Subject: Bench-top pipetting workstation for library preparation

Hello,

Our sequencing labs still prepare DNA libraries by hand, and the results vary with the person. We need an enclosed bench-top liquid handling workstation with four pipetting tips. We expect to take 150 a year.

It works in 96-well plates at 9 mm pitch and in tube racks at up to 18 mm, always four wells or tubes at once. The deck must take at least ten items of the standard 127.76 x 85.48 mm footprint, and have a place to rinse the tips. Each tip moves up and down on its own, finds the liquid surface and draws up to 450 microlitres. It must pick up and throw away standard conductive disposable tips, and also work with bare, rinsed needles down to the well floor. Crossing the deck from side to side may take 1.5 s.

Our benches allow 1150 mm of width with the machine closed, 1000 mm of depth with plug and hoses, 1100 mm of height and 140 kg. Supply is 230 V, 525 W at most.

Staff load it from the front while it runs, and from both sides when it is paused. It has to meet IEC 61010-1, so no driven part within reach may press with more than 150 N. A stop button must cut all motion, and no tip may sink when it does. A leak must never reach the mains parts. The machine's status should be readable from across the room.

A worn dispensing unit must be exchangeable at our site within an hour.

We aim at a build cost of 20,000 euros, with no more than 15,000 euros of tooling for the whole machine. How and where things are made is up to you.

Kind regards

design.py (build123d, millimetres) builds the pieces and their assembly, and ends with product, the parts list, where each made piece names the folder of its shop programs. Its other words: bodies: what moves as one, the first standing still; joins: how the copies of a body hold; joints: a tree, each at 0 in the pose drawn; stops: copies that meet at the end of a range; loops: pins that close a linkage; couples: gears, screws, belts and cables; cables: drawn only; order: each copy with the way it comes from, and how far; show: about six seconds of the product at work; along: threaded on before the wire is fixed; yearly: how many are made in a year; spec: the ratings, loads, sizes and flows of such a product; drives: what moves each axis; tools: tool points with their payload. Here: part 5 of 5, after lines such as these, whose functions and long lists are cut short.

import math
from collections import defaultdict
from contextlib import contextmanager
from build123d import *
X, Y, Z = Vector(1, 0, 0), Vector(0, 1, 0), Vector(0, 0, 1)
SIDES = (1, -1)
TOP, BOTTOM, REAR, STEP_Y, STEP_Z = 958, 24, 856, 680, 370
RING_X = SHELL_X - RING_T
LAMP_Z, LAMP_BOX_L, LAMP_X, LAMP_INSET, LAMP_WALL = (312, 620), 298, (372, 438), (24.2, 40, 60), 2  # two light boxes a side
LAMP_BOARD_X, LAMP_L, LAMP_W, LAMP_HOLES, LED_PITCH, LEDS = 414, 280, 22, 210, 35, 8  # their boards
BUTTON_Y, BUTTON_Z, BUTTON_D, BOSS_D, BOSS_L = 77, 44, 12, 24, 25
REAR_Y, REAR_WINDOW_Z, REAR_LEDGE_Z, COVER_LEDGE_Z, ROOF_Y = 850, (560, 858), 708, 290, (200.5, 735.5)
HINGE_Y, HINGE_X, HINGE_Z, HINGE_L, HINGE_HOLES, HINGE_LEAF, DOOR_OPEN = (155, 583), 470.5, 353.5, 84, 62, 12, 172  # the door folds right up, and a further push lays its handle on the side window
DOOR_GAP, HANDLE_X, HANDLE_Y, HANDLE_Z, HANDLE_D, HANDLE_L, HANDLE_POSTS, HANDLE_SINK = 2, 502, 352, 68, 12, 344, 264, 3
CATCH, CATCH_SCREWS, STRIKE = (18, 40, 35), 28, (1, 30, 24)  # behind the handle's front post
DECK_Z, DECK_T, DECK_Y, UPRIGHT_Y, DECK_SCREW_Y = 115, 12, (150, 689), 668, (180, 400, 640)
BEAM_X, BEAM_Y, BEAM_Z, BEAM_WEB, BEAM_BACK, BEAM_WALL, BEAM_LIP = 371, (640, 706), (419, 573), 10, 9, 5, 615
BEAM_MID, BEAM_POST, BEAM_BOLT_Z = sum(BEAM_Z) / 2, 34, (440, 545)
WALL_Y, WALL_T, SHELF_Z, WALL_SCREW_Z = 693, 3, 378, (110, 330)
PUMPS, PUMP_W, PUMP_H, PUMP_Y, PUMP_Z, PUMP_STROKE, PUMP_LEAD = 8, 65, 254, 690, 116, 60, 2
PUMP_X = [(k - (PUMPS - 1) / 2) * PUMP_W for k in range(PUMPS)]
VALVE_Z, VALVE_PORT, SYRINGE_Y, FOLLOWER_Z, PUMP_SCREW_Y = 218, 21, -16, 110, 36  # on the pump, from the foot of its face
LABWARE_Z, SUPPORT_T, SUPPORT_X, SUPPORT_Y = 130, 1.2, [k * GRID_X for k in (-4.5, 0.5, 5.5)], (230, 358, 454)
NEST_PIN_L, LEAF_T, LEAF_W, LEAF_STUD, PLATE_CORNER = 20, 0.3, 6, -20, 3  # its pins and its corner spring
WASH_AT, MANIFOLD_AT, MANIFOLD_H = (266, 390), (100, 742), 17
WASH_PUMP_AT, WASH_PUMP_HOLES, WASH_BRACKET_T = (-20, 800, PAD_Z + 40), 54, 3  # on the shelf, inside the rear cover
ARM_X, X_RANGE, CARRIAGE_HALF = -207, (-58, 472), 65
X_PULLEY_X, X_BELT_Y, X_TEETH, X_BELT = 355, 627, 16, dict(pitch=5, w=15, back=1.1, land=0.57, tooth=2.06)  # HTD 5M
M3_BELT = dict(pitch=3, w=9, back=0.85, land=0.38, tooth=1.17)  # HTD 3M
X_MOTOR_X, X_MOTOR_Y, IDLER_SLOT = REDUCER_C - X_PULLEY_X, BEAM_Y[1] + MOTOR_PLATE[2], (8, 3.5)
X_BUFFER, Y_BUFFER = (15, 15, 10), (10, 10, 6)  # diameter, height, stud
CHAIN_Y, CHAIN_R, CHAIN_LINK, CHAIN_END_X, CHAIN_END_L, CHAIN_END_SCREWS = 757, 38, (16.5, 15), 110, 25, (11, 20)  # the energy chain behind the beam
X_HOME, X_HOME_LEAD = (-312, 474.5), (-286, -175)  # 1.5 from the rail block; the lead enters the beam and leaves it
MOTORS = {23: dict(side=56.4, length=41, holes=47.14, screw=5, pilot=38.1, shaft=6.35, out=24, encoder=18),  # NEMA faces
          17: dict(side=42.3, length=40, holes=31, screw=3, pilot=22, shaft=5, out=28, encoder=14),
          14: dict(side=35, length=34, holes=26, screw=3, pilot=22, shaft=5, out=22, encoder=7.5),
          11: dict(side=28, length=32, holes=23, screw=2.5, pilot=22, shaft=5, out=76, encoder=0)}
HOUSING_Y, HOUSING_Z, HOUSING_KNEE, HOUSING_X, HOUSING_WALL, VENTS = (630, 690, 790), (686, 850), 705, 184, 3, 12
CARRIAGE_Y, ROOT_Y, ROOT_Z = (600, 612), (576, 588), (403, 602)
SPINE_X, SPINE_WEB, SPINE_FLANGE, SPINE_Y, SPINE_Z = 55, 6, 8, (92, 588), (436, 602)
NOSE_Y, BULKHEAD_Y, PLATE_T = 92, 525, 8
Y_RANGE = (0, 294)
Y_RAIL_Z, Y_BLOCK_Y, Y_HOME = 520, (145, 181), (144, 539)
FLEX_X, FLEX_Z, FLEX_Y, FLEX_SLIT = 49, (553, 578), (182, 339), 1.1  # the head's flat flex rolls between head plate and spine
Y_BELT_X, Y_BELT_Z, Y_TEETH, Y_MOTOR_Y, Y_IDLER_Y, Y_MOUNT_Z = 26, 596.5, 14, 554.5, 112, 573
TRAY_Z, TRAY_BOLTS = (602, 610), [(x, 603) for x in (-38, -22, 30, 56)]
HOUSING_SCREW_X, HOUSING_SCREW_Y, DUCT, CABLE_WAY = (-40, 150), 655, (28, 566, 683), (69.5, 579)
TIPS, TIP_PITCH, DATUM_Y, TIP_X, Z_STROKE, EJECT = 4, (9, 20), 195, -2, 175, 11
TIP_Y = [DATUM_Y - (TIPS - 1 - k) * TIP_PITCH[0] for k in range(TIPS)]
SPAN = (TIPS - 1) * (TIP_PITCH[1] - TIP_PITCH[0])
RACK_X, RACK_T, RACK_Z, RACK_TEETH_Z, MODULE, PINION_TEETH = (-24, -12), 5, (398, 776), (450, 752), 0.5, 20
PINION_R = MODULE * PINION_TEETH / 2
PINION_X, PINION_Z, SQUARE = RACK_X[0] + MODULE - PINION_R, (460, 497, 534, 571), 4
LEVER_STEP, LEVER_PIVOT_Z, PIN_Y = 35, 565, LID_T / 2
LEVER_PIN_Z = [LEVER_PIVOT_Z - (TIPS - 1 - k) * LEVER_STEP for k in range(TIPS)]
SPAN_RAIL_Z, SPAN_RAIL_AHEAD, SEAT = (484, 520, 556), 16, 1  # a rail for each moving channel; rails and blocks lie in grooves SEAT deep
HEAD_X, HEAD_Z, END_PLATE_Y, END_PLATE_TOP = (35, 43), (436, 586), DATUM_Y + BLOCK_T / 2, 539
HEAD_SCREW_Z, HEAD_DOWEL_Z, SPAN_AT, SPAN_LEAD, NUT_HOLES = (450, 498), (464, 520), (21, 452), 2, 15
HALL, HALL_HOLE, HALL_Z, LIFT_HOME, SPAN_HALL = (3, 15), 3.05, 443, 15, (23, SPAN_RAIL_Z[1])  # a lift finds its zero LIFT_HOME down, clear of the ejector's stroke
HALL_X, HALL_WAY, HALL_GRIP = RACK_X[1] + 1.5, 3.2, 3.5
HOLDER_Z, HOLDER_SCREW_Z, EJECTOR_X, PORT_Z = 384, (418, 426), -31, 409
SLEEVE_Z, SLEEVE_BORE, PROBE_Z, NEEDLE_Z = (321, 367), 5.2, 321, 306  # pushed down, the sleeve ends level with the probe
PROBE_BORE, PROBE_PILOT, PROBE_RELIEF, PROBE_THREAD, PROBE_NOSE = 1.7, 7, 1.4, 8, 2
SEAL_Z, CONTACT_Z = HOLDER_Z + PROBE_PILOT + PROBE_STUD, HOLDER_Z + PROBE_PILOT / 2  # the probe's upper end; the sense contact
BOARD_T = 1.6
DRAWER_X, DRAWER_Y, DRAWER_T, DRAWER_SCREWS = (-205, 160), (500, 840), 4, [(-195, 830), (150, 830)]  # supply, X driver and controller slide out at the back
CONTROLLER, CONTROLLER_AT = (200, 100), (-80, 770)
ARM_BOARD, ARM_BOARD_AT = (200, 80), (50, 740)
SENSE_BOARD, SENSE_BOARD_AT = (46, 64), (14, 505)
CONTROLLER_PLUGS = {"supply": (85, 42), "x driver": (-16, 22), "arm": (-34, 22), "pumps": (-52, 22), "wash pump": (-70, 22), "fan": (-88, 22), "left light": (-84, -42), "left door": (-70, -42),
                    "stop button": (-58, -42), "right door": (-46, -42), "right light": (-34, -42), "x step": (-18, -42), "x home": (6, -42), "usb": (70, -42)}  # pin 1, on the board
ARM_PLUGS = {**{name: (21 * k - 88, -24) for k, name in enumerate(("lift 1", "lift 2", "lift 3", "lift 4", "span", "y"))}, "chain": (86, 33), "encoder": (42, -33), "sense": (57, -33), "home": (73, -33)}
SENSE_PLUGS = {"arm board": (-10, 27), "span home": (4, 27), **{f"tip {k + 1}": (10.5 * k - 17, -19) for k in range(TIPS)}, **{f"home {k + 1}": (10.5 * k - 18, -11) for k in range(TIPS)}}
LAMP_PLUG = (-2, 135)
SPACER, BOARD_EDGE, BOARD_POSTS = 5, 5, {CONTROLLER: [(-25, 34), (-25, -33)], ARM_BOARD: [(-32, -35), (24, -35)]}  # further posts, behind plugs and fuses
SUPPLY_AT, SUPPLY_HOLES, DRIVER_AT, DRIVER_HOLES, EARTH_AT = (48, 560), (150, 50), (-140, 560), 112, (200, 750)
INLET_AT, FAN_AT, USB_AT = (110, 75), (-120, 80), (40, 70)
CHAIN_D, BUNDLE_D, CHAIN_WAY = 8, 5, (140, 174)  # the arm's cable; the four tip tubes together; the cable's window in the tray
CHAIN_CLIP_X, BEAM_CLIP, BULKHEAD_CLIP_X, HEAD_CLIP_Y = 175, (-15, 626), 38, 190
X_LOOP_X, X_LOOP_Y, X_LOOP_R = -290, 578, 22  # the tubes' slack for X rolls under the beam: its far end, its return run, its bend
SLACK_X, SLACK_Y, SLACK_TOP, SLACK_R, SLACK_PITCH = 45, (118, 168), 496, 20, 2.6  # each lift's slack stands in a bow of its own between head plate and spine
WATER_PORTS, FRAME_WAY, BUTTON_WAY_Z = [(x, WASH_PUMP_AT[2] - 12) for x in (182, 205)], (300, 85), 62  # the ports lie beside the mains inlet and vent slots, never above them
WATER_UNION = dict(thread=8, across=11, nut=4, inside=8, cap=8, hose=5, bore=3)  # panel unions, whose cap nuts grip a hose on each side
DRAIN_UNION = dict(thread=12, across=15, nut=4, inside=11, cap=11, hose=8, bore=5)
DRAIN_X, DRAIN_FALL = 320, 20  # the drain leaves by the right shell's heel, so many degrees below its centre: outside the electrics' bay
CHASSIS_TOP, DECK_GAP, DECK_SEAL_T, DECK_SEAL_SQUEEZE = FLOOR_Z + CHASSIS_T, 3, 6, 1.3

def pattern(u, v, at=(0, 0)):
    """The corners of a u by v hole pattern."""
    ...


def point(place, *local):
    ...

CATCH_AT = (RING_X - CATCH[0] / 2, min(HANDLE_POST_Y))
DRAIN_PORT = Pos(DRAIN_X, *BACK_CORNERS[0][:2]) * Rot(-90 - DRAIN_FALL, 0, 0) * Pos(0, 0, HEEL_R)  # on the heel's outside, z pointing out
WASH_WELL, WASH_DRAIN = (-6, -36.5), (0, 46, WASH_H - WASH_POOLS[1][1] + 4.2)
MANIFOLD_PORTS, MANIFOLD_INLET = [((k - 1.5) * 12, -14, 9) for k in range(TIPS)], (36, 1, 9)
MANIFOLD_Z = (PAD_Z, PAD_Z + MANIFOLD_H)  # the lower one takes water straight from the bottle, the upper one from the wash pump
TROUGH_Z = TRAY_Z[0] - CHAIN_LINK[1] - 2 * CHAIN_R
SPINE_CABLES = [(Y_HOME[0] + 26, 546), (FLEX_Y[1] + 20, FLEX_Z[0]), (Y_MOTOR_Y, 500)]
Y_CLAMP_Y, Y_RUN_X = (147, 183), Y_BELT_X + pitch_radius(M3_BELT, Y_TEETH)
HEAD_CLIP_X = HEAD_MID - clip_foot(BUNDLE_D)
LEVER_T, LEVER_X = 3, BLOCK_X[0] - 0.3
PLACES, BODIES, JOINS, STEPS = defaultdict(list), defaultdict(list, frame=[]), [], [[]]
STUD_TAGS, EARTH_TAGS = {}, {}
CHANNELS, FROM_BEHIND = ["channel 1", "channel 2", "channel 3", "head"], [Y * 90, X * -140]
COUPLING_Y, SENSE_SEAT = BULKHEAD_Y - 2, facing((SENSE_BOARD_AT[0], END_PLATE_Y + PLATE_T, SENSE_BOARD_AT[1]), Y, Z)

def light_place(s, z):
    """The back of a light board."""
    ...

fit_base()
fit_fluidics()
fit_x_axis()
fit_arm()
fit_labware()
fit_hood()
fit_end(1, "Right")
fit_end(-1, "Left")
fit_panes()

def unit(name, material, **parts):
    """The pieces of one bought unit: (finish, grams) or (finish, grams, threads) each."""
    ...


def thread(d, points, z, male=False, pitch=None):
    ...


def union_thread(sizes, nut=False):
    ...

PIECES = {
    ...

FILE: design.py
    **unit("syringe pump 24 V 20 W: stepper motor and lead screw, 60 mm stroke, 4-port valve with gear motor, 500 uL syringe", "mixed", Pump_case=("#202020 paint", 1850), Pump_board=("green plastic", 90),
           Pump_screw=("stainless steel", 70), Plunger=("#e8e8e8 paint", 130), Syringe_barrel=("#eef0f2 plastic", 14), Valve=("white plastic", 40), Valve_plug=("white plastic", 6)),
    **unit("peristaltic wash pump 24 V 10 W with gear motor", "mixed", Wash_pump=("dark grey plastic", 230), Wash_rotor=("white plastic", 20)),
    **unit("pipetting needle 1.59 x 0.8 with a welded collar, its last 15 mm PTFE-coated", "stainless steel 316", Liquid_tube=("stainless steel", 1)),
    **unit("flat-bottom fitting M5 with barb, for 2 x 1 tube", "PEEK", Port_fitting=("dark grey plastic", 1, thread(5, [(0, 0)], (0.3, -3.8), True))),
    **unit("barbed fitting M5 with seal, for 2 x 1 tube", "PP", Tube_fitting=("dark grey plastic", 1, thread(5, [(0, 0)], (0, -4), True))),
    **unit("barbed fitting M5 with seal, for 5 x 3 hose", "PP", Hose_fitting=("dark grey plastic", 1, thread(5, [(0, 0)], (0, -4), True))),
    **unit("barbed fitting M8 with seal, for 8 x 5 hose", "PP", Drain_fitting=("dark grey plastic", 2, thread(8, [(0, 0)], (0, -10), True))),
    **unit("P-clip for 8 mm", "PA6", Cable_clip=("white plastic", 1)),
    **unit("P-clip for 5 mm", "PA6", Tube_clip=("white plastic", 0.6)),
    **unit("end bracket of an energy chain 10 x 10 inside, radius 38, 420 long", "PA6", Chain_end=("black plastic", 3)),
    **unit("wide washer DIN 9021 M4", "steel", Wide_washer=("zinc steel", 0.8)),
    **unit("round threaded spacer M3, 5 x 20", "stainless steel", Locating_pin=("stainless steel", 2, thread(3, [(0, 0)], (0, NEST_PIN_L)))),
    **unit("wave spring 10.2 x 13, free length 4, 16 N at 2, solid at 0.9", "stainless spring steel 301", Wave_spring=("stainless steel", 0.3)),
    **unit("panel union M8 with lock nut and two cap nuts, for 5 x 3 hose", "PP", Water_union=("white plastic", 2, union_thread(WATER_UNION)),
           Water_union_nut=("white plastic", 0.3, union_thread(WATER_UNION, True))),
    **unit("panel union M12 with lock nut and two cap nuts, for 8 x 5 hose", "PP", Drain_union=("white plastic", 4, union_thread(DRAIN_UNION)),
           Drain_union_nut=("white plastic", 0.4, union_thread(DRAIN_UNION, True))),
    **unit("spring pin ISO 8752 3 x 20", "spring steel", Cross_pin=("blackened steel", 0.8)),
    **unit("toothed washer DIN 6797 M4", "steel", Toothed_washer=("zinc steel", 0.2)),
    **unit("weld nut DIN 929 M10", "steel", Weld_nut=("#e4e5e6 paint", 10, thread(10, [(0, 0)], (0, 8), False, 1.5))),
    **unit("spring pin ISO 8752 2 x 16", "spring steel", Stop_pin=("blackened steel", 0.3)),
    **unit("solder tag M3", "brass", Sense_tag=("tin", 0.1)),
    **unit("end stop, rubber on a steel stud M4, 15 x 15", "steel", X_buffer=("black rubber", 6, thread(4, [(0, 0)], (0, -X_BUFFER[2]), True))),
    **unit("end stop, rubber on a steel stud M4, 10 x 10", "steel", Y_buffer=("black rubber", 2, thread(4, [(0, 0)], (0, -Y_BUFFER[2]), True))),
    **unit("flat inductive home switch 24 V", "PBT", Home_switch=("black plastic", 6)),
    **unit("stud foot M10 x 35, base 30", "steel", Foot=("#d8d8d8 paint", 60, thread(10, [(0, 0)], (15, 50), True, 1.5))),
    **unit("friction hinge 84 wide, 1.8 N m, opens 180 degrees", "zinc", Hinge=("#161616 paint", 45), Hinge_leaf=("#161616 paint", 40)),
    **unit("magnetic door catch 30 N with reed switch and two M4 inserts", "ABS", Door_catch=("white plastic", 30, thread(4, [(0, s * CATCH_SCREWS / 2) for s in SIDES], (0, 8)))),
    **unit("self-adhesive strike plate with a screw hole and the reed switch's magnet", "steel", Door_strike=("white paint", 5)),
    **unit("latching stop button M12 x 0.75, normally closed, 24 V 1 A", "PC", Stop_switch=("white plastic", 6, thread(BUTTON_D, [(0, 0)], (0, -10), True, 0.75)),
           Stop_cap=("#7a1222 plastic", 1)),
    **unit("panel nut M12 x 0.75", "brass", Stop_nut=("nickel", 0.5, thread(BUTTON_D, [(0, 0)], (0, 2), False, 0.75))),
    **unit("enclosed mains power supply 24 V 350 W with fan, 215 x 115 x 30", "aluminium", Power_supply=("aluminium", 760, thread(4, pattern(*SUPPLY_HOLES), (0, 4)))),
    **unit("closed-loop stepper driver 24 V 2.8 A with a logic supply of its own, alarm and in-position outputs", "aluminium", X_driver=("black paint", 280)),
    **unit("mains inlet C14 with two-pole switch, fuse and filter, 250 V 6 A", "PA6", Mains_inlet=("black plastic", 60)),
    **unit("USB-B panel socket M22 x 1 with nut", "PA6", USB_socket=("black plastic", 12, thread(22, [(0, 0)], (-1, -20), True, 1)), USB_nut=("black plastic", 2, thread(22, [(0, 0)], (0, 4), False, 1))),
    **unit("double-sided foam tape 8 x 0.8, 730 long", "foam", Bezel_tape=("dark grey rubber", 3)),
    **unit("self-adhesive foam tape 8 x 0.8, 520 long", "foam", Lens_tape=("dark grey rubber", 2)),
    **unit("push-in cable bush 12 x 8", "PA6", Cable_bush=("white plastic", 0.4)),
    **unit("push-in cable bush 12 x 12", "PA6", Long_cable_bush=("white plastic", 0.6)),
    **unit("axial fan 60 x 15, 24 V 1.5 W", "PBT", Fan=("black plastic", 35)),
    **unit("crimp ring tag M4 for the earth wire", "copper", Earth_terminal=("tin", 1)),
    **unit("round spacer 3.2 x 6 x 5", "PA6", Spacer=("white plastic", 0.1)),
    **unit("96-well microplate", "PP", Microplate=("white plastic", 55)),
    **unit("reagent trough 300 mL", "PP", Trough=("#8c8c8c plastic", 45)),
    **unit("box for 96 disposable tips", "PP", Blue_tip_box=("#27427c plastic", 60), Black_tip_box=("#222222 plastic", 60)),
    **unit("wafer of 96 conductive disposable tips", "PP", Tip_set=("#222222 plastic", 40)),
    **unit("waste box for used tips, microplate footprint", "PP", Waste_box=("#222222 plastic", 60)),
    **unit("magnetic bead separation block", "aluminium", Bead_magnet=("#77787a paint", 750)),
    **{name: {"bought": name} for name in PLACES if name.startswith(("ISO", "TAPPING", "INSERT", "MAGNET", "STUD"))},
    "ORING 1.5x0.7": {"bought": "ORING 1.5x0.7", "material": "FKM rubber"},
}
PIECES["Probe"]["threads"] = thread(4, [(0, 0)], (SEAL_Z - PROBE_NOSE - PROBE_THREAD - PROBE_Z, SEAL_Z - PROBE_NOSE - PROBE_Z), True)
PIECES["Tip holder"]["threads"] = thread(4, [(TIP_X, 0)], (HOLDER_Z + PROBE_PILOT, SEAL_Z - 1))
for name in PIECES:
    if name.startswith("ISO7380"):
        PIECES[name]["finish"] = "stainless steel"
for name in ("Reducer belt", "X belt", "Y belt", "Corner spring"):
    PIECES[name]["flexible"] = True
for name in ("Microplate", "Trough", "Blue tip box", "Black tip box", "Tip set", "Bead magnet", "Waste box"):
    PIECES[name]["prop"] = True


def joint(name, kind, on, moves, at, axis, span=None, **more):
    return {"name": name, "type": kind, "on": on, "moves": moves, "at": list(at), "axis": list(axis), **({"range": list(span)} if span else {}), **more}


def rotor(name, on, at, axis):
    return joint(name, "hinge", on, name, at, axis)


def on_arm(x, y, z):
    return Vector(ARM_X + x, y, z)


JOINTS = [
    joint("x", "slide", "frame", "arm", on_arm(0, CARRIAGE_Y[1], BEAM_MID), X, X_RANGE),
    rotor("jack shaft", "frame", (-X_PULLEY_X, X_BELT_Y, BEAM_MID), Y),
    rotor("x rotor", "frame", (X_MOTOR_X, X_MOTOR_Y, BEAM_MID), Y),
    rotor("x idler", "frame", (X_PULLEY_X, X_BELT_Y, BEAM_MID), Y),
    joint("y", "slide", "arm", "head", on_arm(SPINE_X - 6, sum(Y_BLOCK_Y) / 2, Y_RAIL_Z), Y, Y_RANGE),
    rotor("y rotor", "arm", on_arm(Y_BELT_X, Y_MOTOR_Y, Y_BELT_Z), Z),
    rotor("y idler", "arm", on_arm(Y_BELT_X, Y_IDLER_Y, Y_BELT_Z), Z),
    joint("span", "slide", "head", CHANNELS[0], on_arm(HEAD_X[0] - 4, TIP_Y[0], SPAN_RAIL_Z[0]), -Y, (0, SPAN)),
    *[joint(f"span {k + 1}", "slide", "head", CHANNELS[k], on_arm(HEAD_X[0] - 4, TIP_Y[k], SPAN_RAIL_Z[k]), -Y) for k in (1, 2)],
    rotor("lever", "head", on_arm(LEVER_X, DATUM_Y + PIN_Y, LEVER_PIVOT_Z), -X),
    rotor("span rotor", "head", on_arm(SPAN_AT[0], END_PLATE_Y, SPAN_AT[1]), Y),
    rotor("wash rotor", "frame", WASH_PUMP_AT, Y),
    *[joint(f"{hand} door", "hinge", "frame", f"{hand} door", (s * HINGE_X, HANDLE_Y, HINGE_Z), -s * Y, (0, DOOR_OPEN), holds_by=[f"Hinge-{n}", f"Hinge leaf-{n}"])
      for s, hand, n in ((1, "right", 1), (-1, "left", 3))],
]
COUPLES = [
    {"follows": "jack shaft", "drive": "x", "ratio": 360 / (X_TEETH * X_BELT["pitch"]), "between": ["X belt clamp-1", "X pulley-1"], "belt": "X belt-1"},
    {"follows": "x rotor", "drive": "jack shaft", "between": ["X motor pulley-1", "Reducer pulley-1"], "belt": "Reducer belt-1"},
    {"follows": "x idler", "drive": "jack shaft", "between": ["X idler-1", "X pulley-1"], "belt": "X belt-1"},
    {"follows": "y rotor", "drive": "y", "ratio": 360 / (Y_TEETH * M3_BELT["pitch"]), "between": ["Y belt clamp-1", "Y pulley-1"], "belt": "Y belt-1"},
    {"follows": "y idler", "drive": "y rotor", "between": ["Y idler-1", "Y pulley-1"], "belt": "Y belt-1"},
    {"follows": "span rotor", "drive": "span", "ratio": 360 / SPAN_LEAD, "between": ["Span screw-1", "Span nut-1"], "unit": True},
]
# Rated: half the motor's holding torque through its gearing, less friction; peak: twice that. Every axis finds its zero at a switch.
# The front is open, so the X motor is chosen to stall at 0.6 N m x 3 / 12.73 mm = 141 N, under the 150 N of IEC 61010-1 for parts that a hand can reach.
DRIVES = [
    {"joint": "x", "by": ["X motor-1", "X rotor-1"], "rated": 60, "peak": 120, "speed": 500},
    {"joint": "y", "by": ["Y motor-1", "Y rotor-1"], "rated": 30, "peak": 60, "speed": 400},
    {"joint": "span", "by": ["Span motor-1", "Span screw-1"], "rated": 9, "peak": 18, "speed": 33},  # at a quarter of the motor's current, since the lever triples its push
    {"joint": "wash rotor", "by": ["Wash pump-1", "Wash rotor-1"], "rated": 0.15, "peak": 0.3, "speed": 1200},
]
STOPS = [*[{"joint": "x", "at": at, "between": [f"X buffer-{n}", f"X stop-{n}"]} for at, n in zip(X_RANGE, (2, 1))],
         *[{"joint": "y", "at": at, "between": ["Head plate-1", f"Y buffer-{n}"]} for at, n in zip(Y_RANGE, (2, 1))],
         {"joint": "span", "at": SPAN, "between": ["Channel carrier-1", "ISO2338 4x20-3"]}]
for k in range(TIPS):
    n, pump, x = k + 1, PUMPS - TIPS + k + 1, PUMP_X[PUMPS - TIPS + k]
    JOINTS += [
        joint(f"z{n}", "slide", CHANNELS[k], f"lift {n}", on_arm(sum(RACK_X) / 2, TIP_Y[k], PINION_Z[k]), Z, (-Z_STROKE, 0)),
        rotor(f"pinion {n}", CHANNELS[k], on_arm(PINION_X, TIP_Y[k], PINION_Z[k]), -Y),
        rotor(f"lift rotor {n}", "arm", on_arm(PINION_X, BULKHEAD_Y, PINION_Z[k]), -Y),
        # A disposable tip lifts the sleeve; at the top of the lift the block's leg pushes it down again and strips the tip
        joint(f"ejector {n}", "slide", f"lift {n}", f"ejector {n}", on_arm(TIP_X, TIP_Y[k], SLEEVE_Z[1]), Z, (0, EJECT), after={f"z{n}": -20}, holds_by="load"),
        joint(f"plunger {n}", "slide", "frame", f"plunger {n}", (x, PUMP_Y + PUMP_SCREW_Y, PUMP_Z + FOLLOWER_Z), Z, (-PUMP_STROKE, 0)),
        rotor(f"pump rotor {n}", "frame", (x, PUMP_Y + PUMP_SCREW_Y, PUMP_Z + FOLLOWER_Z), Z),
        rotor(f"valve {n}", "frame", (x, PUMP_Y, PUMP_Z + VALVE_Z), Y),
    ]
    COUPLES += [
        {"follows": f"pinion {n}", "drive": f"z{n}", "ratio": math.degrees(1 / PINION_R), "between": [f"Pinion-{n}", f"Rack-{n}"]},
        {"follows": f"lift rotor {n}", "drive": f"pinion {n}", "ratio": 1, "between": [f"Square shaft-{n}", f"Pinion-{n}"]},
        {"follows": f"pump rotor {n}", "drive": f"plunger {n}", "ratio": -360 / PUMP_LEAD, "between": [f"Pump screw-{pump}", f"Plunger-{pump}"], "unit": True},
    ]
    DRIVES += [
        {"joint": f"z{n}", "by": [f"Lift motor-{n}", f"Lift rotor-{n}"], "rated": 18, "peak": 35, "speed": 250},
        {"joint": f"plunger {n}", "by": [f"Pump case-{pump}", f"Pump screw-{pump}"], "rated": 80, "peak": 150, "speed": 60},
        {"joint": f"valve {n}", "by": [f"Pump case-{pump}", f"Valve plug-{pump}"], "rated": 0.2, "peak": 0.4, "speed": 300},
    ]
    STOPS += [{"joint": f"z{n}", "at": 0, "between": [f"Tip holder-{n}", f"Channel block-{n}"]},
              {"joint": f"z{n}", "at": -Z_STROKE, "between": [f"Stop pin-{n}", f"Channel block-{n}"]}]


def cable(d, finish, *runs):
    """Each run is a body and the corners (x, y, z) or (x, y, z, radius) that the cable lies along; it is bent round them, and hangs free between two runs."""
    through = []
    for body, corners in runs:
        corners = [(*p, 3.3 * d)[:4] for p in corners]
        points = [on_arm(*p[:3]) if body != "frame" else Vector(p[:3]) for p in corners]
        ways = [(b - a).normalized() for a, b in zip(points, points[1:])]
        spots = [(points[0], ways[0])]
        for p, (*_, radius), a, b in zip(points[1:], corners[1:], ways, ways[1:]):
            cut = radius * math.tan(math.radians(a.get_angle(b)) / 2)
            spots += [(p - a * cut, a), (p + b * cut, b)]
        through += [[body, list(p), list(way)] for p, way in spots + [(points[-1], ways[-1])]]
    return {"d": d, "finish": finish, "through": through}


def two_cores(d, apart, corners):
    """A red and a black wire side by side."""
    return [cable(d, colour, ("frame", [Vector(p) + Vector(apart) * s / 2 for p in corners])) for s, colour in zip(SIDES, ("red plastic", "black plastic"))]


def from_controller(plug, height, *corners):
    x, y = (a + b for a, b in zip(CONTROLLER_PLUGS[plug], CONTROLLER_AT))
    return [(x, y, DRAWER_TOP + SPACER + BOARD_T), (x, y, height), *[(x if c[0] is None else c[0], c[1], height if c[2] is None else c[2]) for c in corners]]


def to_arm_board(plug, height, pin=0):
    x, y = (a + b for a, b in zip(ARM_PLUGS[plug], ARM_BOARD_AT))
    return [(x + 2 * pin, y, height), (x + 2 * pin, y, TRAY_Z[1] + SPACER + BOARD_T)]


def lift_lead(k, d, start, x, pin):
    """From lift k's motor (pin 0) or encoder, up beside the root plate and through the tray."""
    _, y, z = start
    rise, lane, turn, top = 591 - 3.5 * k, 581 + 4 * k, 650 + 8 * k + pin, 650 + pin
    way = [(x, rise, z), (x, rise, lane)] if k < TIPS - 1 else [(x, y, lane)]
    return cable(d, WIRE, ("arm", [start, (x, y, z), *way, (x, turn, lane), (-45, turn, lane), (-45, turn, top), *to_arm_board(f"lift {k + 1}", top, pin)]))


def up_the_spine(k, plug):
    """From the spine's channel through the duct into the housing."""
    x, y, z = CABLE_WAY[0] + 2.6 * (k % 2) - 1.3, CABLE_WAY[1] + 2.6 * (k // 2 - 1), 640 + 4 * k
    return [(x, y, 562 + 3 * k), (x, y, z), (x, HOUSING_Y[1] + 8, z), *to_arm_board(plug, z)]


def from_sense_board(plug, y, pin=0):
    u, v = SENSE_PLUGS[plug]
    start = point(SENSE_SEAT, u + 2 * pin, v, SPACER + BOARD_T)
    return [start, Vector(start.X, y, start.Z)]


def behind_the_head(plug, lane, x, drop=5):
    """From over a plug on the sense board, past the span motor and under the end plate."""
    side, low = 4.5 - 1.5 * lane, HEAD_Z[0] - drop
    return [(side, SENSE_LEAD_Y, SENSE_BOARD_AT[1] + SENSE_PLUGS[plug][1] - 10), (side, SENSE_LEAD_Y, low), (x, END_PLATE_Y + 12, low), (x, END_PLATE_Y + 3, low)]


def slack_bow(k, foot, inset=0):
    """The length that lift k draws out as it goes down. Its tube stands by its own stiffness, and the sense lead is laced to the tube's inner side."""
    x, front, rear, top, r = SLACK_X + k * SLACK_PITCH, SLACK_Y[0] + inset, SLACK_Y[1] + k * SLACK_PITCH - inset, SLACK_TOP - inset, SLACK_R - inset
    return [(x, rear, foot), (x, rear, top, r), (x, front, top, r), (x, front, HEAD_Z[0] + 10)]


def hall_wires(plug, *runs):
    """Supply, signal and ground of a Hall switch, from the pins of its plug."""
    wires = []
    for pin, colour in enumerate(("red", "white", "black")):
        shift = (X + Y + Z) * 0.6 * (pin - 1)
        (head, first), *rest = [(body, [Vector(p) + shift for p in corners]) for body, corners in runs]
        wires.append(cable(0.5, f"{colour} plastic", (head, from_sense_board(plug, SENSE_LEAD_Y + shift.Y, pin) + first), *rest))
    return wires


def light_plug(s, z, end):
    """Into a light board's lower (-1) or upper (1) plug."""
    return [point(light_place(s, z), LAMP_PLUG[0], end * LAMP_PLUG[1], height) for height in (17, BOARD_T)]


def earth_wire(name, *corners):
    """From its tag on the stud to its tag on the piece, or to the last corner."""
    lead = lambda tag: [point(tag, x, 0, 2) for x in (-16, -30)]
    return cable(2.5, "green plastic", ("frame", [*lead(STUD_TAGS[name]), *corners, *(lead(EARTH_TAGS[name])[::-1] if name in EARTH_TAGS else [])]))


DRAWER_TOP, TERMINAL_X, BACK_Y, SPINE_WAY_X = CHASSIS_TOP + DRAWER_T, SUPPLY_AT[0] - 100, 826, CABLE_WAY[0]
TERMINAL_Z, DRIVER_Z, DRIVER_Y = DRAWER_TOP + 14, DRAWER_TOP + 20, DRIVER_AT[1] + 38
LOOP_Z, BUNDLE_DROP, CHAIN_Z = ROOT_Z[0] - 8, BUNDLE_D / 2 + 1.1, (TROUGH_Z + CHAIN_LINK[1] / 2, TRAY_Z[0] - CHAIN_LINK[1] / 2)
CLIP_Z, RISER = TROUGH_Z + CHAIN_D / 2 + 1.1, (254, 830)
WASH_OUT, WASH_IN = (Vector(WASH_PUMP_AT) + Vector(30, 24, s * 12) for s in SIDES)
SUPPLY_IN, WASH_FEED = (Vector(*MANIFOLD_AT, z) + Vector(MANIFOLD_INLET) + X * 12 for z in MANIFOLD_Z)
WATER_IN = [Vector(x, REAR_Y + 1.5 - WATER_UNION["inside"] - WATER_UNION["cap"], z) for x, z in WATER_PORTS]
SENSE_LEAD_Y, SENSE_DROP, WIRE, HOSE = 224, 8, "#d0d0d0 plastic", "clear"

# Mains, 230 V 2.3 A: inlet with switch, fuse and filter > supply, live and neutral; earth > chassis stud > supply, rear cover, pump wall, deck and both frames.
# 24 V, 14.6 A at most, from the supply > controller J1; every way out of the controller has a fuse that its wire and plug bear.
# +24V, fuse F1, 2 A: logic, lights, fan, home switches, the pumps' controllers; the stop loop through a further 0.2 A.
# +24VM, 9 A: through relays K1 and K2 in series, whose coils lie behind the stop button (J6) and both door switches (J7, J8). K1 closes first; K3, across K2 and
# with its coil in the same loop, then charges the drives through 22 ohms, and opens once K2 has closed. Two open contacts thus lie in every path to the drives.
# The controller reads the voltage behind each stage, and will not start if a contact has welded. X, arm and pumps have a 5 A fuse each, the wash pump 0.75 A.
# +5V, 0.5 A: a converter on the controller and one on the arm board; +3V3 on the arm board, and on the sense board behind level shifters.
# X motor, 2.8 A, and its encoder <> X driver < controller J2: +24VM for the motor, +24V for logic and encoder, which keep count while the drives are cut.
# J12 <> X driver: step, direction, enable; alarm and in-position come back. An alarm or a broken lead drops the relays, and no tip is lowered until X is in position. X home switch > J13.
# Pumps, 0.8 A each, with their own drivers, encoders and home sensors < J4, power and RS-485 from pump to pump.
# Wash pump, 0.4 A < J5; lights, green or red < J9, J10; fan < J11; PC < USB socket < J14.
# Arm board < J3: +24VM, +24V, RS-485; a timer of its controller makes each step train, and another counts each encoder.
# Its drivers A1 to A4 <> J2 to J5 <> lift motors, 1 A, and their encoders, which keep count while the drives are cut;
# A5, set to 0.175 A > J6 > flat flex > span motor; A6 > J7 > Y motor, 1.5 A; Y encoder > J8; Y home switch > J10;
# sense board > flat flex > J9; its inputs J2 to J5 < a shielded lead from each probe's contact screw; J6 to J10 < the Hall switches of lifts and span.
# No axis has a brake: the lift motors' detent holds the racks.
# Each valve's plug joins two neighbouring ports. At 0: syringe and tip. At -90: syringe and water, from the bottle through the lower manifold.
# At 90: tip and wash pump, through the upper manifold; tips > wash station > drain hose. At 180: wash pump and bottle, which flushes both lines.
# Every hose ends in a panel union: the two water hoses over the drip tray, the drain in the right shell, outside the side frame.
# Each tip's tube has the length for every move between two of its clips: a loop under the beam for X, the free run under the arm for Y, a bow inside the arm for lift and span.
CABLES = [
    *[cable(2.5, colour, ("frame", [(INLET_AT[0] + u, REAR_Y - 20.5, INLET_AT[1]), (INLET_AT[0] + u, 650 - u, INLET_AT[1]), (x, 650 - u, INLET_AT[1]), (x, y, INLET_AT[1]), (x, y, TERMINAL_Z)]))
      for colour, u, x, y in (("brown plastic", -12, TERMINAL_X - 4, SUPPLY_AT[1] + 42), ("blue plastic", -6, TERMINAL_X, SUPPLY_AT[1] + 32))],
    earth_wire("inlet", (INLET_AT[0], 805, INLET_AT[1] - 8), (INLET_AT[0], REAR_Y - 20.5, INLET_AT[1] - 8)),
    earth_wire("supply", (120, 645, 79), (TERMINAL_X + 4, 645, 79), (TERMINAL_X + 4, SUPPLY_AT[1] + 22, 79), (TERMINAL_X + 4, SUPPLY_AT[1] + 22, TERMINAL_Z)),
    earth_wire("rear cover", (126, 805, 46), (122, 834, 48)),
    earth_wire("pump wall", (150, 712, 60), (150, 704, 86)),
    earth_wire("deck", (205, 676, 60)),
    earth_wire("right frame", (250, 735, 42), (260, 706, 64)),
    earth_wire("left frame", (150, 742, 52), (110, 708, 98), (-215, 708, 98), (-262, 706, 82)),
    cable(5, "red plastic", ("frame", from_controller("supply", 71, (None, SUPPLY_AT[1] - 30, None), (TERMINAL_X - 3, SUPPLY_AT[1] - 30, None), (TERMINAL_X - 3, SUPPLY_AT[1] - 30, TERMINAL_Z)))),
    cable(4, "red plastic", ("frame", from_controller("x driver", 68, (DRIVER_AT[0] + 35, 690, None), (DRIVER_AT[0] + 35, 640, DRIVER_Z), (DRIVER_AT[0] + 35, DRIVER_Y, DRIVER_Z)))),
    cable(4, WIRE, ("frame", from_controller("x step", DRIVER_Z, (None, 690, None), (DRIVER_AT[0] + 15, 640, None), (DRIVER_AT[0] + 15, DRIVER_Y, None)))),
    *[cable(d, WIRE, ("frame", [(x + 6, DRIVER_Y, DRIVER_Z), (x + 6, 630, DRIVER_Z), (x - 24, 690, DRIVER_Z), (x - 24, BACK_Y, DRIVER_Z), (x - 24, BACK_Y, 400), (x, BACK_Y, 460), (x, BACK_Y, BEAM_MID),
                                (x, X_MOTOR_Y + v, BEAM_MID), (X_MOTOR_X + u, X_MOTOR_Y + v, BEAM_MID)])) for d, x, u, v in ((5, -176, 32.2, MOTORS[23]["length"] - 5.5), (3, -184, 18, MOTORS[23]["length"] + 10))],
    cable(2.4, WIRE, ("frame", from_controller("x home", 73, (None, 750, None), (-160, 750, None), (-160, 836, None), (-160, 836, X_HOME[1] - 20), (X_HOME_LEAD[1], 730, X_HOME[1]),
                                               (X_HOME_LEAD[1], 668, X_HOME[1]), (X_HOME_LEAD[0], 668, X_HOME[1]), (X_HOME_LEAD[0], BEAM_Y[0] - 6, X_HOME[1]), (X_HOME[0] + 12, BEAM_Y[0] - 6, X_HOME[1])))),
    *two_cores(1.6, (3, 0, 0), from_controller("stop button", BUTTON_WAY_Z, (None, 700, None), (-72, 640, None), (-72, 480, None), (0, 400, None), (0, 135, None), (0, 110, BUTTON_Z + 2), (0, BUTTON_Y + 14, BUTTON_Z + 2))),
    *two_cores(1.4, (3, 0, 0), from_controller("fan", 68, (None, 805, None), (FAN_AT[0] - 26, 820, FAN_AT[1] + 19), (FAN_AT[0] - 26, REAR_Y - 15, FAN_AT[1] + 19))),
    cable(4, WIRE, ("frame", from_controller("usb", 78, (None, 750, None), (USB_AT[0], 780, None), (USB_AT[0], 812, USB_AT[1]), (USB_AT[0], REAR_Y - 18.5, USB_AT[1])))),
    cable(4, WIRE, ("frame", from_controller("wash pump", 76, (None, BACK_Y, None), (-75, BACK_Y, 120), (-75, BACK_Y, WASH_PUMP_AT[2]), (-75, 735, WASH_PUMP_AT[2]),
                                             (WASH_PUMP_AT[0], 735, WASH_PUMP_AT[2]), (WASH_PUMP_AT[0], WASH_PUMP_AT[1] - 45, WASH_PUMP_AT[2])))),
    cable(5, WIRE, ("frame", from_controller("pumps", 84, (PUMP_X[0] - 23, PUMP_Y + 98, None), (PUMP_X[0] - 23, PUMP_Y + 98, PUMP_Z + 30)))),
    *[cable(5, WIRE, ("frame", [(a - 23, PUMP_Y + 106, PUMP_Z + 30), (a - 23, PUMP_Y + 106, 105), (b - 23, PUMP_Y + 98, 105), (b - 23, PUMP_Y + 98, PUMP_Z + 30)])) for a, b in zip(PUMP_X, PUMP_X[1:])],
    cable(CHAIN_D, "black plastic", ("frame", from_controller("arm", 92, (225, 815, None), (*RISER, 150), (*RISER, CLIP_Z), (RISER[0], CHAIN_Y, CLIP_Z), (CHAIN_CLIP_X - 12, CHAIN_Y, CLIP_Z),
                                                              (CHAIN_END_X + CHAIN_END_L + 5, CHAIN_Y, CHAIN_Z[0]), (CHAIN_END_X, CHAIN_Y, CHAIN_Z[0]))),
          ("arm", [(CHAIN_END_X, CHAIN_Y, CHAIN_Z[1]), (CHAIN_WAY[1] - 11, CHAIN_Y, CHAIN_Z[1]), (CHAIN_WAY[1] - 11, CHAIN_Y, 740), (70, CHAIN_Y, 740), *to_arm_board("chain", 660)])),
    {"d": 12, "finish": "black plastic", "through": [["frame", [CHAIN_END_X, CHAIN_Y, CHAIN_Z[0]], list(-X)], ["arm", list(on_arm(CHAIN_END_X, CHAIN_Y, CHAIN_Z[1])), list(X)]]},
    cable(2.4, WIRE, ("arm", [(Y_BELT_X - 25.15, Y_MOTOR_Y, Y_MOUNT_Z - 34.5), (-7.5, Y_MOTOR_Y, Y_MOUNT_Z - 34.5), (-7.5, Y_MOTOR_Y, 498), (SPINE_WAY_X, Y_MOTOR_Y, 498), (SPINE_WAY_X, Y_MOTOR_Y, 530), *up_the_spine(0, "y")])),
    cable(2.4, WIRE, ("arm", [(Y_BELT_X, Y_MOTOR_Y, Y_MOUNT_Z - 54), (Y_BELT_X, Y_MOTOR_Y, 502), (SPINE_WAY_X + 3, Y_MOTOR_Y, 502), (SPINE_WAY_X + 3, Y_MOTOR_Y, 530), *up_the_spine(1, "encoder")])),
    cable(2.4, WIRE, ("arm", [(SPINE_X - 5, Y_HOME[0] + 12, Y_HOME[1]), (SPINE_X - 5, SPINE_CABLES[0][0], SPINE_CABLES[0][1] - 2), (SPINE_WAY_X, SPINE_CABLES[0][0], SPINE_CABLES[0][1] - 2), *up_the_spine(2, "home")])),
    *[cable(1, "#c07a28 plastic", ("head", [*start, (u, 227, FLEX_Z[1]), (x, 216 + u / 8, FLEX_Z[1]), (x, Y_CLAMP_Y[1] - 8, FLEX_Z[1])]),
            ("arm", [(x, FLEX_Y[1] - 8, FLEX_Z[0]), (x, SPINE_CABLES[1][0] + FLEX_X - x, FLEX_Z[0]), (SPINE_WAY_X, SPINE_CABLES[1][0] + FLEX_X - x, FLEX_Z[0]), *up_the_spine(k, plug)]))
      for k, plug, x, u, start in ((3, "span", FLEX_X + 1.5, 29, [(SPAN_AT[0], END_PLATE_Y + 34.5, SPAN_AT[1] + 18), (SPAN_AT[0], END_PLATE_Y + 34.5, 480), (29, 227, 498)]),
                                   (4, "sense", FLEX_X - 1.5, 24, from_sense_board("arm board", 227)))],
    *hall_wires("span home", ("head", [(12, SENSE_LEAD_Y, END_PLATE_TOP + 3), *[(SPAN_HALL[0], END_PLATE_Y + v, z) for v, z in ((10.6, END_PLATE_TOP + 3), (10.6, SPAN_HALL[1]), (PLATE_T, SPAN_HALL[1]))]])),
    cable(5, HOSE, ("frame", [WASH_IN, WASH_IN + X * 25, (WASH_IN.X + 55, 795, WASH_IN.Z), (WATER_IN[0].X, 795, WASH_IN.Z), WATER_IN[0]])),
    cable(5, HOSE, ("frame", [WASH_OUT, (WASH_FEED.X + 32, WASH_OUT.Y, WASH_OUT.Z), WASH_FEED + X * 32, WASH_FEED])),
    cable(5, HOSE, ("frame", [SUPPLY_IN, (WATER_IN[1].X, SUPPLY_IN.Y, SUPPLY_IN.Z), (WATER_IN[1].X, 800, WATER_IN[1].Z), WATER_IN[1]])),
    cable(8, HOSE, ("frame", [(WASH_AT[0], WASH_AT[1] + WASH_DRAIN[1] + 18, DECK_Z + WASH_DRAIN[2]), (WASH_AT[0], 490, DECK_Z + WASH_DRAIN[2]), (DRAIN_X, 560, DECK_Z + 12),
                              *[point(DRAIN_PORT, 0, 0, -DRAIN_UNION["inside"] - DRAIN_UNION["cap"] - lead) for lead in (30, 0)]])),
]

for s, hand in zip(SIDES, ("right", "left")):
    (y, z), (lower, upper) = FRAME_WAY, LAMP_Z
    CABLES += [
        cable(2.4, WIRE, ("frame", from_controller(f"{hand} door", 75, (None, 470, None), (s * 240, y, z - 2), (s * 305, y, z - 2), (s * 305, y, BOTTOM + 8), (s * 380, CATCH_AT[1], BOTTOM + 8),
                                                   (s * (RING_X - CATCH[0]), CATCH_AT[1], BOTTOM + 8)))),
        cable(4, WIRE, ("frame", from_controller(f"{hand} light", 75, (None, 450, None), (s * 230, y, z + 2), (s * 296, y, z + 2), (s * 296, 170, z + 2), (s * 400, 110, 110))
                          + [point(light_place(s, lower), LAMP_PLUG[0], -LAMP_L / 2 - 30, 17), *light_plug(s, lower, -1)])),
        cable(4, WIRE, ("frame", light_plug(s, lower, 1)[::-1] + light_plug(s, upper, -1))),
    ]
for k in range(TIPS):
    n, x, valve, port = k + 1, PUMP_X[PUMPS - TIPS + k], (PUMP_Y + SYRINGE_Y, PUMP_Z + VALVE_Z), MANIFOLD_AT[0] + MANIFOLD_PORTS[k][0]
    v, u = pattern(2.1, 2.1)[k]  # the tube's place in the bundle
    on_beam, on_bulkhead, on_head = (BEAM_CLIP[1] + u, BEAM_Z[0] - BUNDLE_DROP + v), BULKHEAD_CLIP_X + u, HEAD_CLIP_X + u
    bow = slack_bow(k, HEAD_Z[0] - BUNDLE_DROP + v)
    water, wash = ([(port, y, z + MANIFOLD_PORTS[k][2]) for y in (MANIFOLD_AT[1] - 26, WALL_Y - 9)] for z in MANIFOLD_Z)
    CABLES += [
        lift_lead(k, 2.4, (PINION_X - 21.5, BULKHEAD_Y + PLATE_T + 28.5, PINION_Z[k]), -69.5, 0),
        lift_lead(k, 2, (PINION_X - 14, BULKHEAD_Y + PLATE_T + 37.5, PINION_Z[k] - 5), -73, 4),
        cable(1.2, "black plastic", ("head", from_sense_board(f"tip {n}", SENSE_LEAD_Y) + behind_the_head(f"tip {n}", k, SLACK_X + k * SLACK_PITCH, SENSE_DROP) + slack_bow(k, HEAD_Z[0] - SENSE_DROP, 1.7)),
              (f"lift {n}", [(32, TIP_Y[k] + 3, PORT_Z + 9), (22, TIP_Y[k] + 3, PORT_Z + 9), (22, TIP_Y[k] + 3, CONTACT_Z + 10.5), (6.3, TIP_Y[k], CONTACT_Z + 10.5)])),
        *hall_wires(f"home {n}", ("head", behind_the_head(f"home {n}", TIPS + k, 14.5 - k)),
                    (CHANNELS[k], [(12, TIP_Y[k] + PIN_Y, HALL_Z - 6), *[(a, TIP_Y[k] + PIN_Y, HALL_Z) for a in (12, HALL_X + HALL[1] - 0.6)]])),
        cable(2, HOSE, ("frame", [*wash, (x, valve[0], SHELF_Z + 4), (x, valve[0], valve[1] + VALVE_PORT)])),
        cable(2, HOSE, ("frame", [*water, (x + 29, WALL_Y - 9, SHELF_Z - 8), (x + 29, valve[0], valve[1] + 20), (x + 29, *valve), (x + VALVE_PORT, *valve)])),
        cable(2, HOSE, ("frame", [(x - VALVE_PORT, *valve), (x - 29, *valve), (x - 29, on_beam[0], valve[1]), (x - 29, *on_beam), (BEAM_CLIP[0] - 10, *on_beam), (-50, on_beam[0], LOOP_Z + v),
                                  *[(X_LOOP_X - u, y, LOOP_Z + v, X_LOOP_R + u) for y in (on_beam[0], X_LOOP_Y - u)], (X_LOOP_X + X_LOOP_R + 5, X_LOOP_Y - u, LOOP_Z + v)]),
              ("arm", [*[(a, X_LOOP_Y - u, LOOP_Z + v) for a in (on_bulkhead - 15, on_bulkhead)], (on_bulkhead, 560 + v, LOOP_Z + v),
                       *[(on_bulkhead, y, SPINE_Z[0] - BUNDLE_DROP + v) for y in (560 + v, 520)]]),
              ("head", [*[(on_head, y, bow[0][2]) for y in (HEAD_CLIP_Y + 20, bow[0][1])], *bow]),
              (f"lift {n}", [(28, TIP_Y[k], PORT_Z), (18, TIP_Y[k], PORT_Z)])),
    ]


def all_four(name, value):
    return {f"{name}{n}": value for n in range(1, TIPS + 1)}


def over(column, row, first):
    """X and Y that put the first tip so far behind the middle of a deck position."""
    return {"x": SUPPORT_X[column] - ARM_X - TIP_X, "y": SUPPORT_Y[row] + first - TIP_Y[0]}


product = {
    "name": "NGS Express liquid handling workstation",
    "yearly": 150,
    "pieces": PIECES,
    "bodies": dict(BODIES),
    "joins": JOINS,
    "joints": JOINTS,
    "couples": COUPLES,
    "loops": [{"between": ["lever", CHANNELS[k]], "type": "slot", "at": list(on_arm(LEVER_X - LEVER_T / 2, TIP_Y[k] + PIN_Y, LEVER_PIN_Z[k])), "axis": [1, 0, 0],
               "along": list(Vector(0, TIP_PITCH[0], LEVER_STEP).normalized())} for k in range(TIPS - 1)],
    "stops": STOPS,
    "drives": DRIVES,
    "tools": [{"on": f"Probe-{k + 1}", "at": list(on_arm(TIP_X, TIP_Y[k], NEEDLE_Z)), "payload_kg": 0.05} for k in range(TIPS)],
    "cables": CABLES,
    "order": STEPS[0],
    "show": [
        {"move": {**over(0, 0, 3), "span": SPAN}, "seconds": 0.8},
        {"move": all_four("z", -160), "seconds": 0.7},
        {"move": all_four("plunger ", -PUMP_STROKE), "seconds": 0.8},
        {"move": all_four("z", -40), "seconds": 0.5},
        {"move": {**over(1, 0, -31.5), "x": over(1, 0, 0)["x"] + 4.5, "span": 0}, "seconds": 0.8},
        {"move": all_four("z", -Z_STROKE + 4), "seconds": 0.5},
        {"move": all_four("plunger ", 0), "seconds": 0.7},
        {"move": all_four("z", -20), "seconds": 0.4},
        {"move": over(2, 1, -13.5), "seconds": 0.6},
        {"move": all_four("z", 0), "seconds": 0.2},  # strips used tips into the waste box
        {"move": {"x": WASH_AT[0] + WASH_WELL[0] - ARM_X - TIP_X, "y": WASH_AT[1] + WASH_WELL[1] - TIP_Y[0]}, "seconds": 0.4},
        {"move": {**all_four("z", -155), **all_four("valve ", 90), "wash rotor": 360}, "seconds": 0.7},
        {"move": {**all_four("z", 0), **all_four("valve ", 0)}, "seconds": 0.5},
        {"move": {"x": 0, "y": 0}, "seconds": 1},
    ],
    "spec": {"size": [1016, 890, 965], "grams": 125000, "volts": 230, "watts": 525},  # the depth takes in the plug and hoses at the back
}
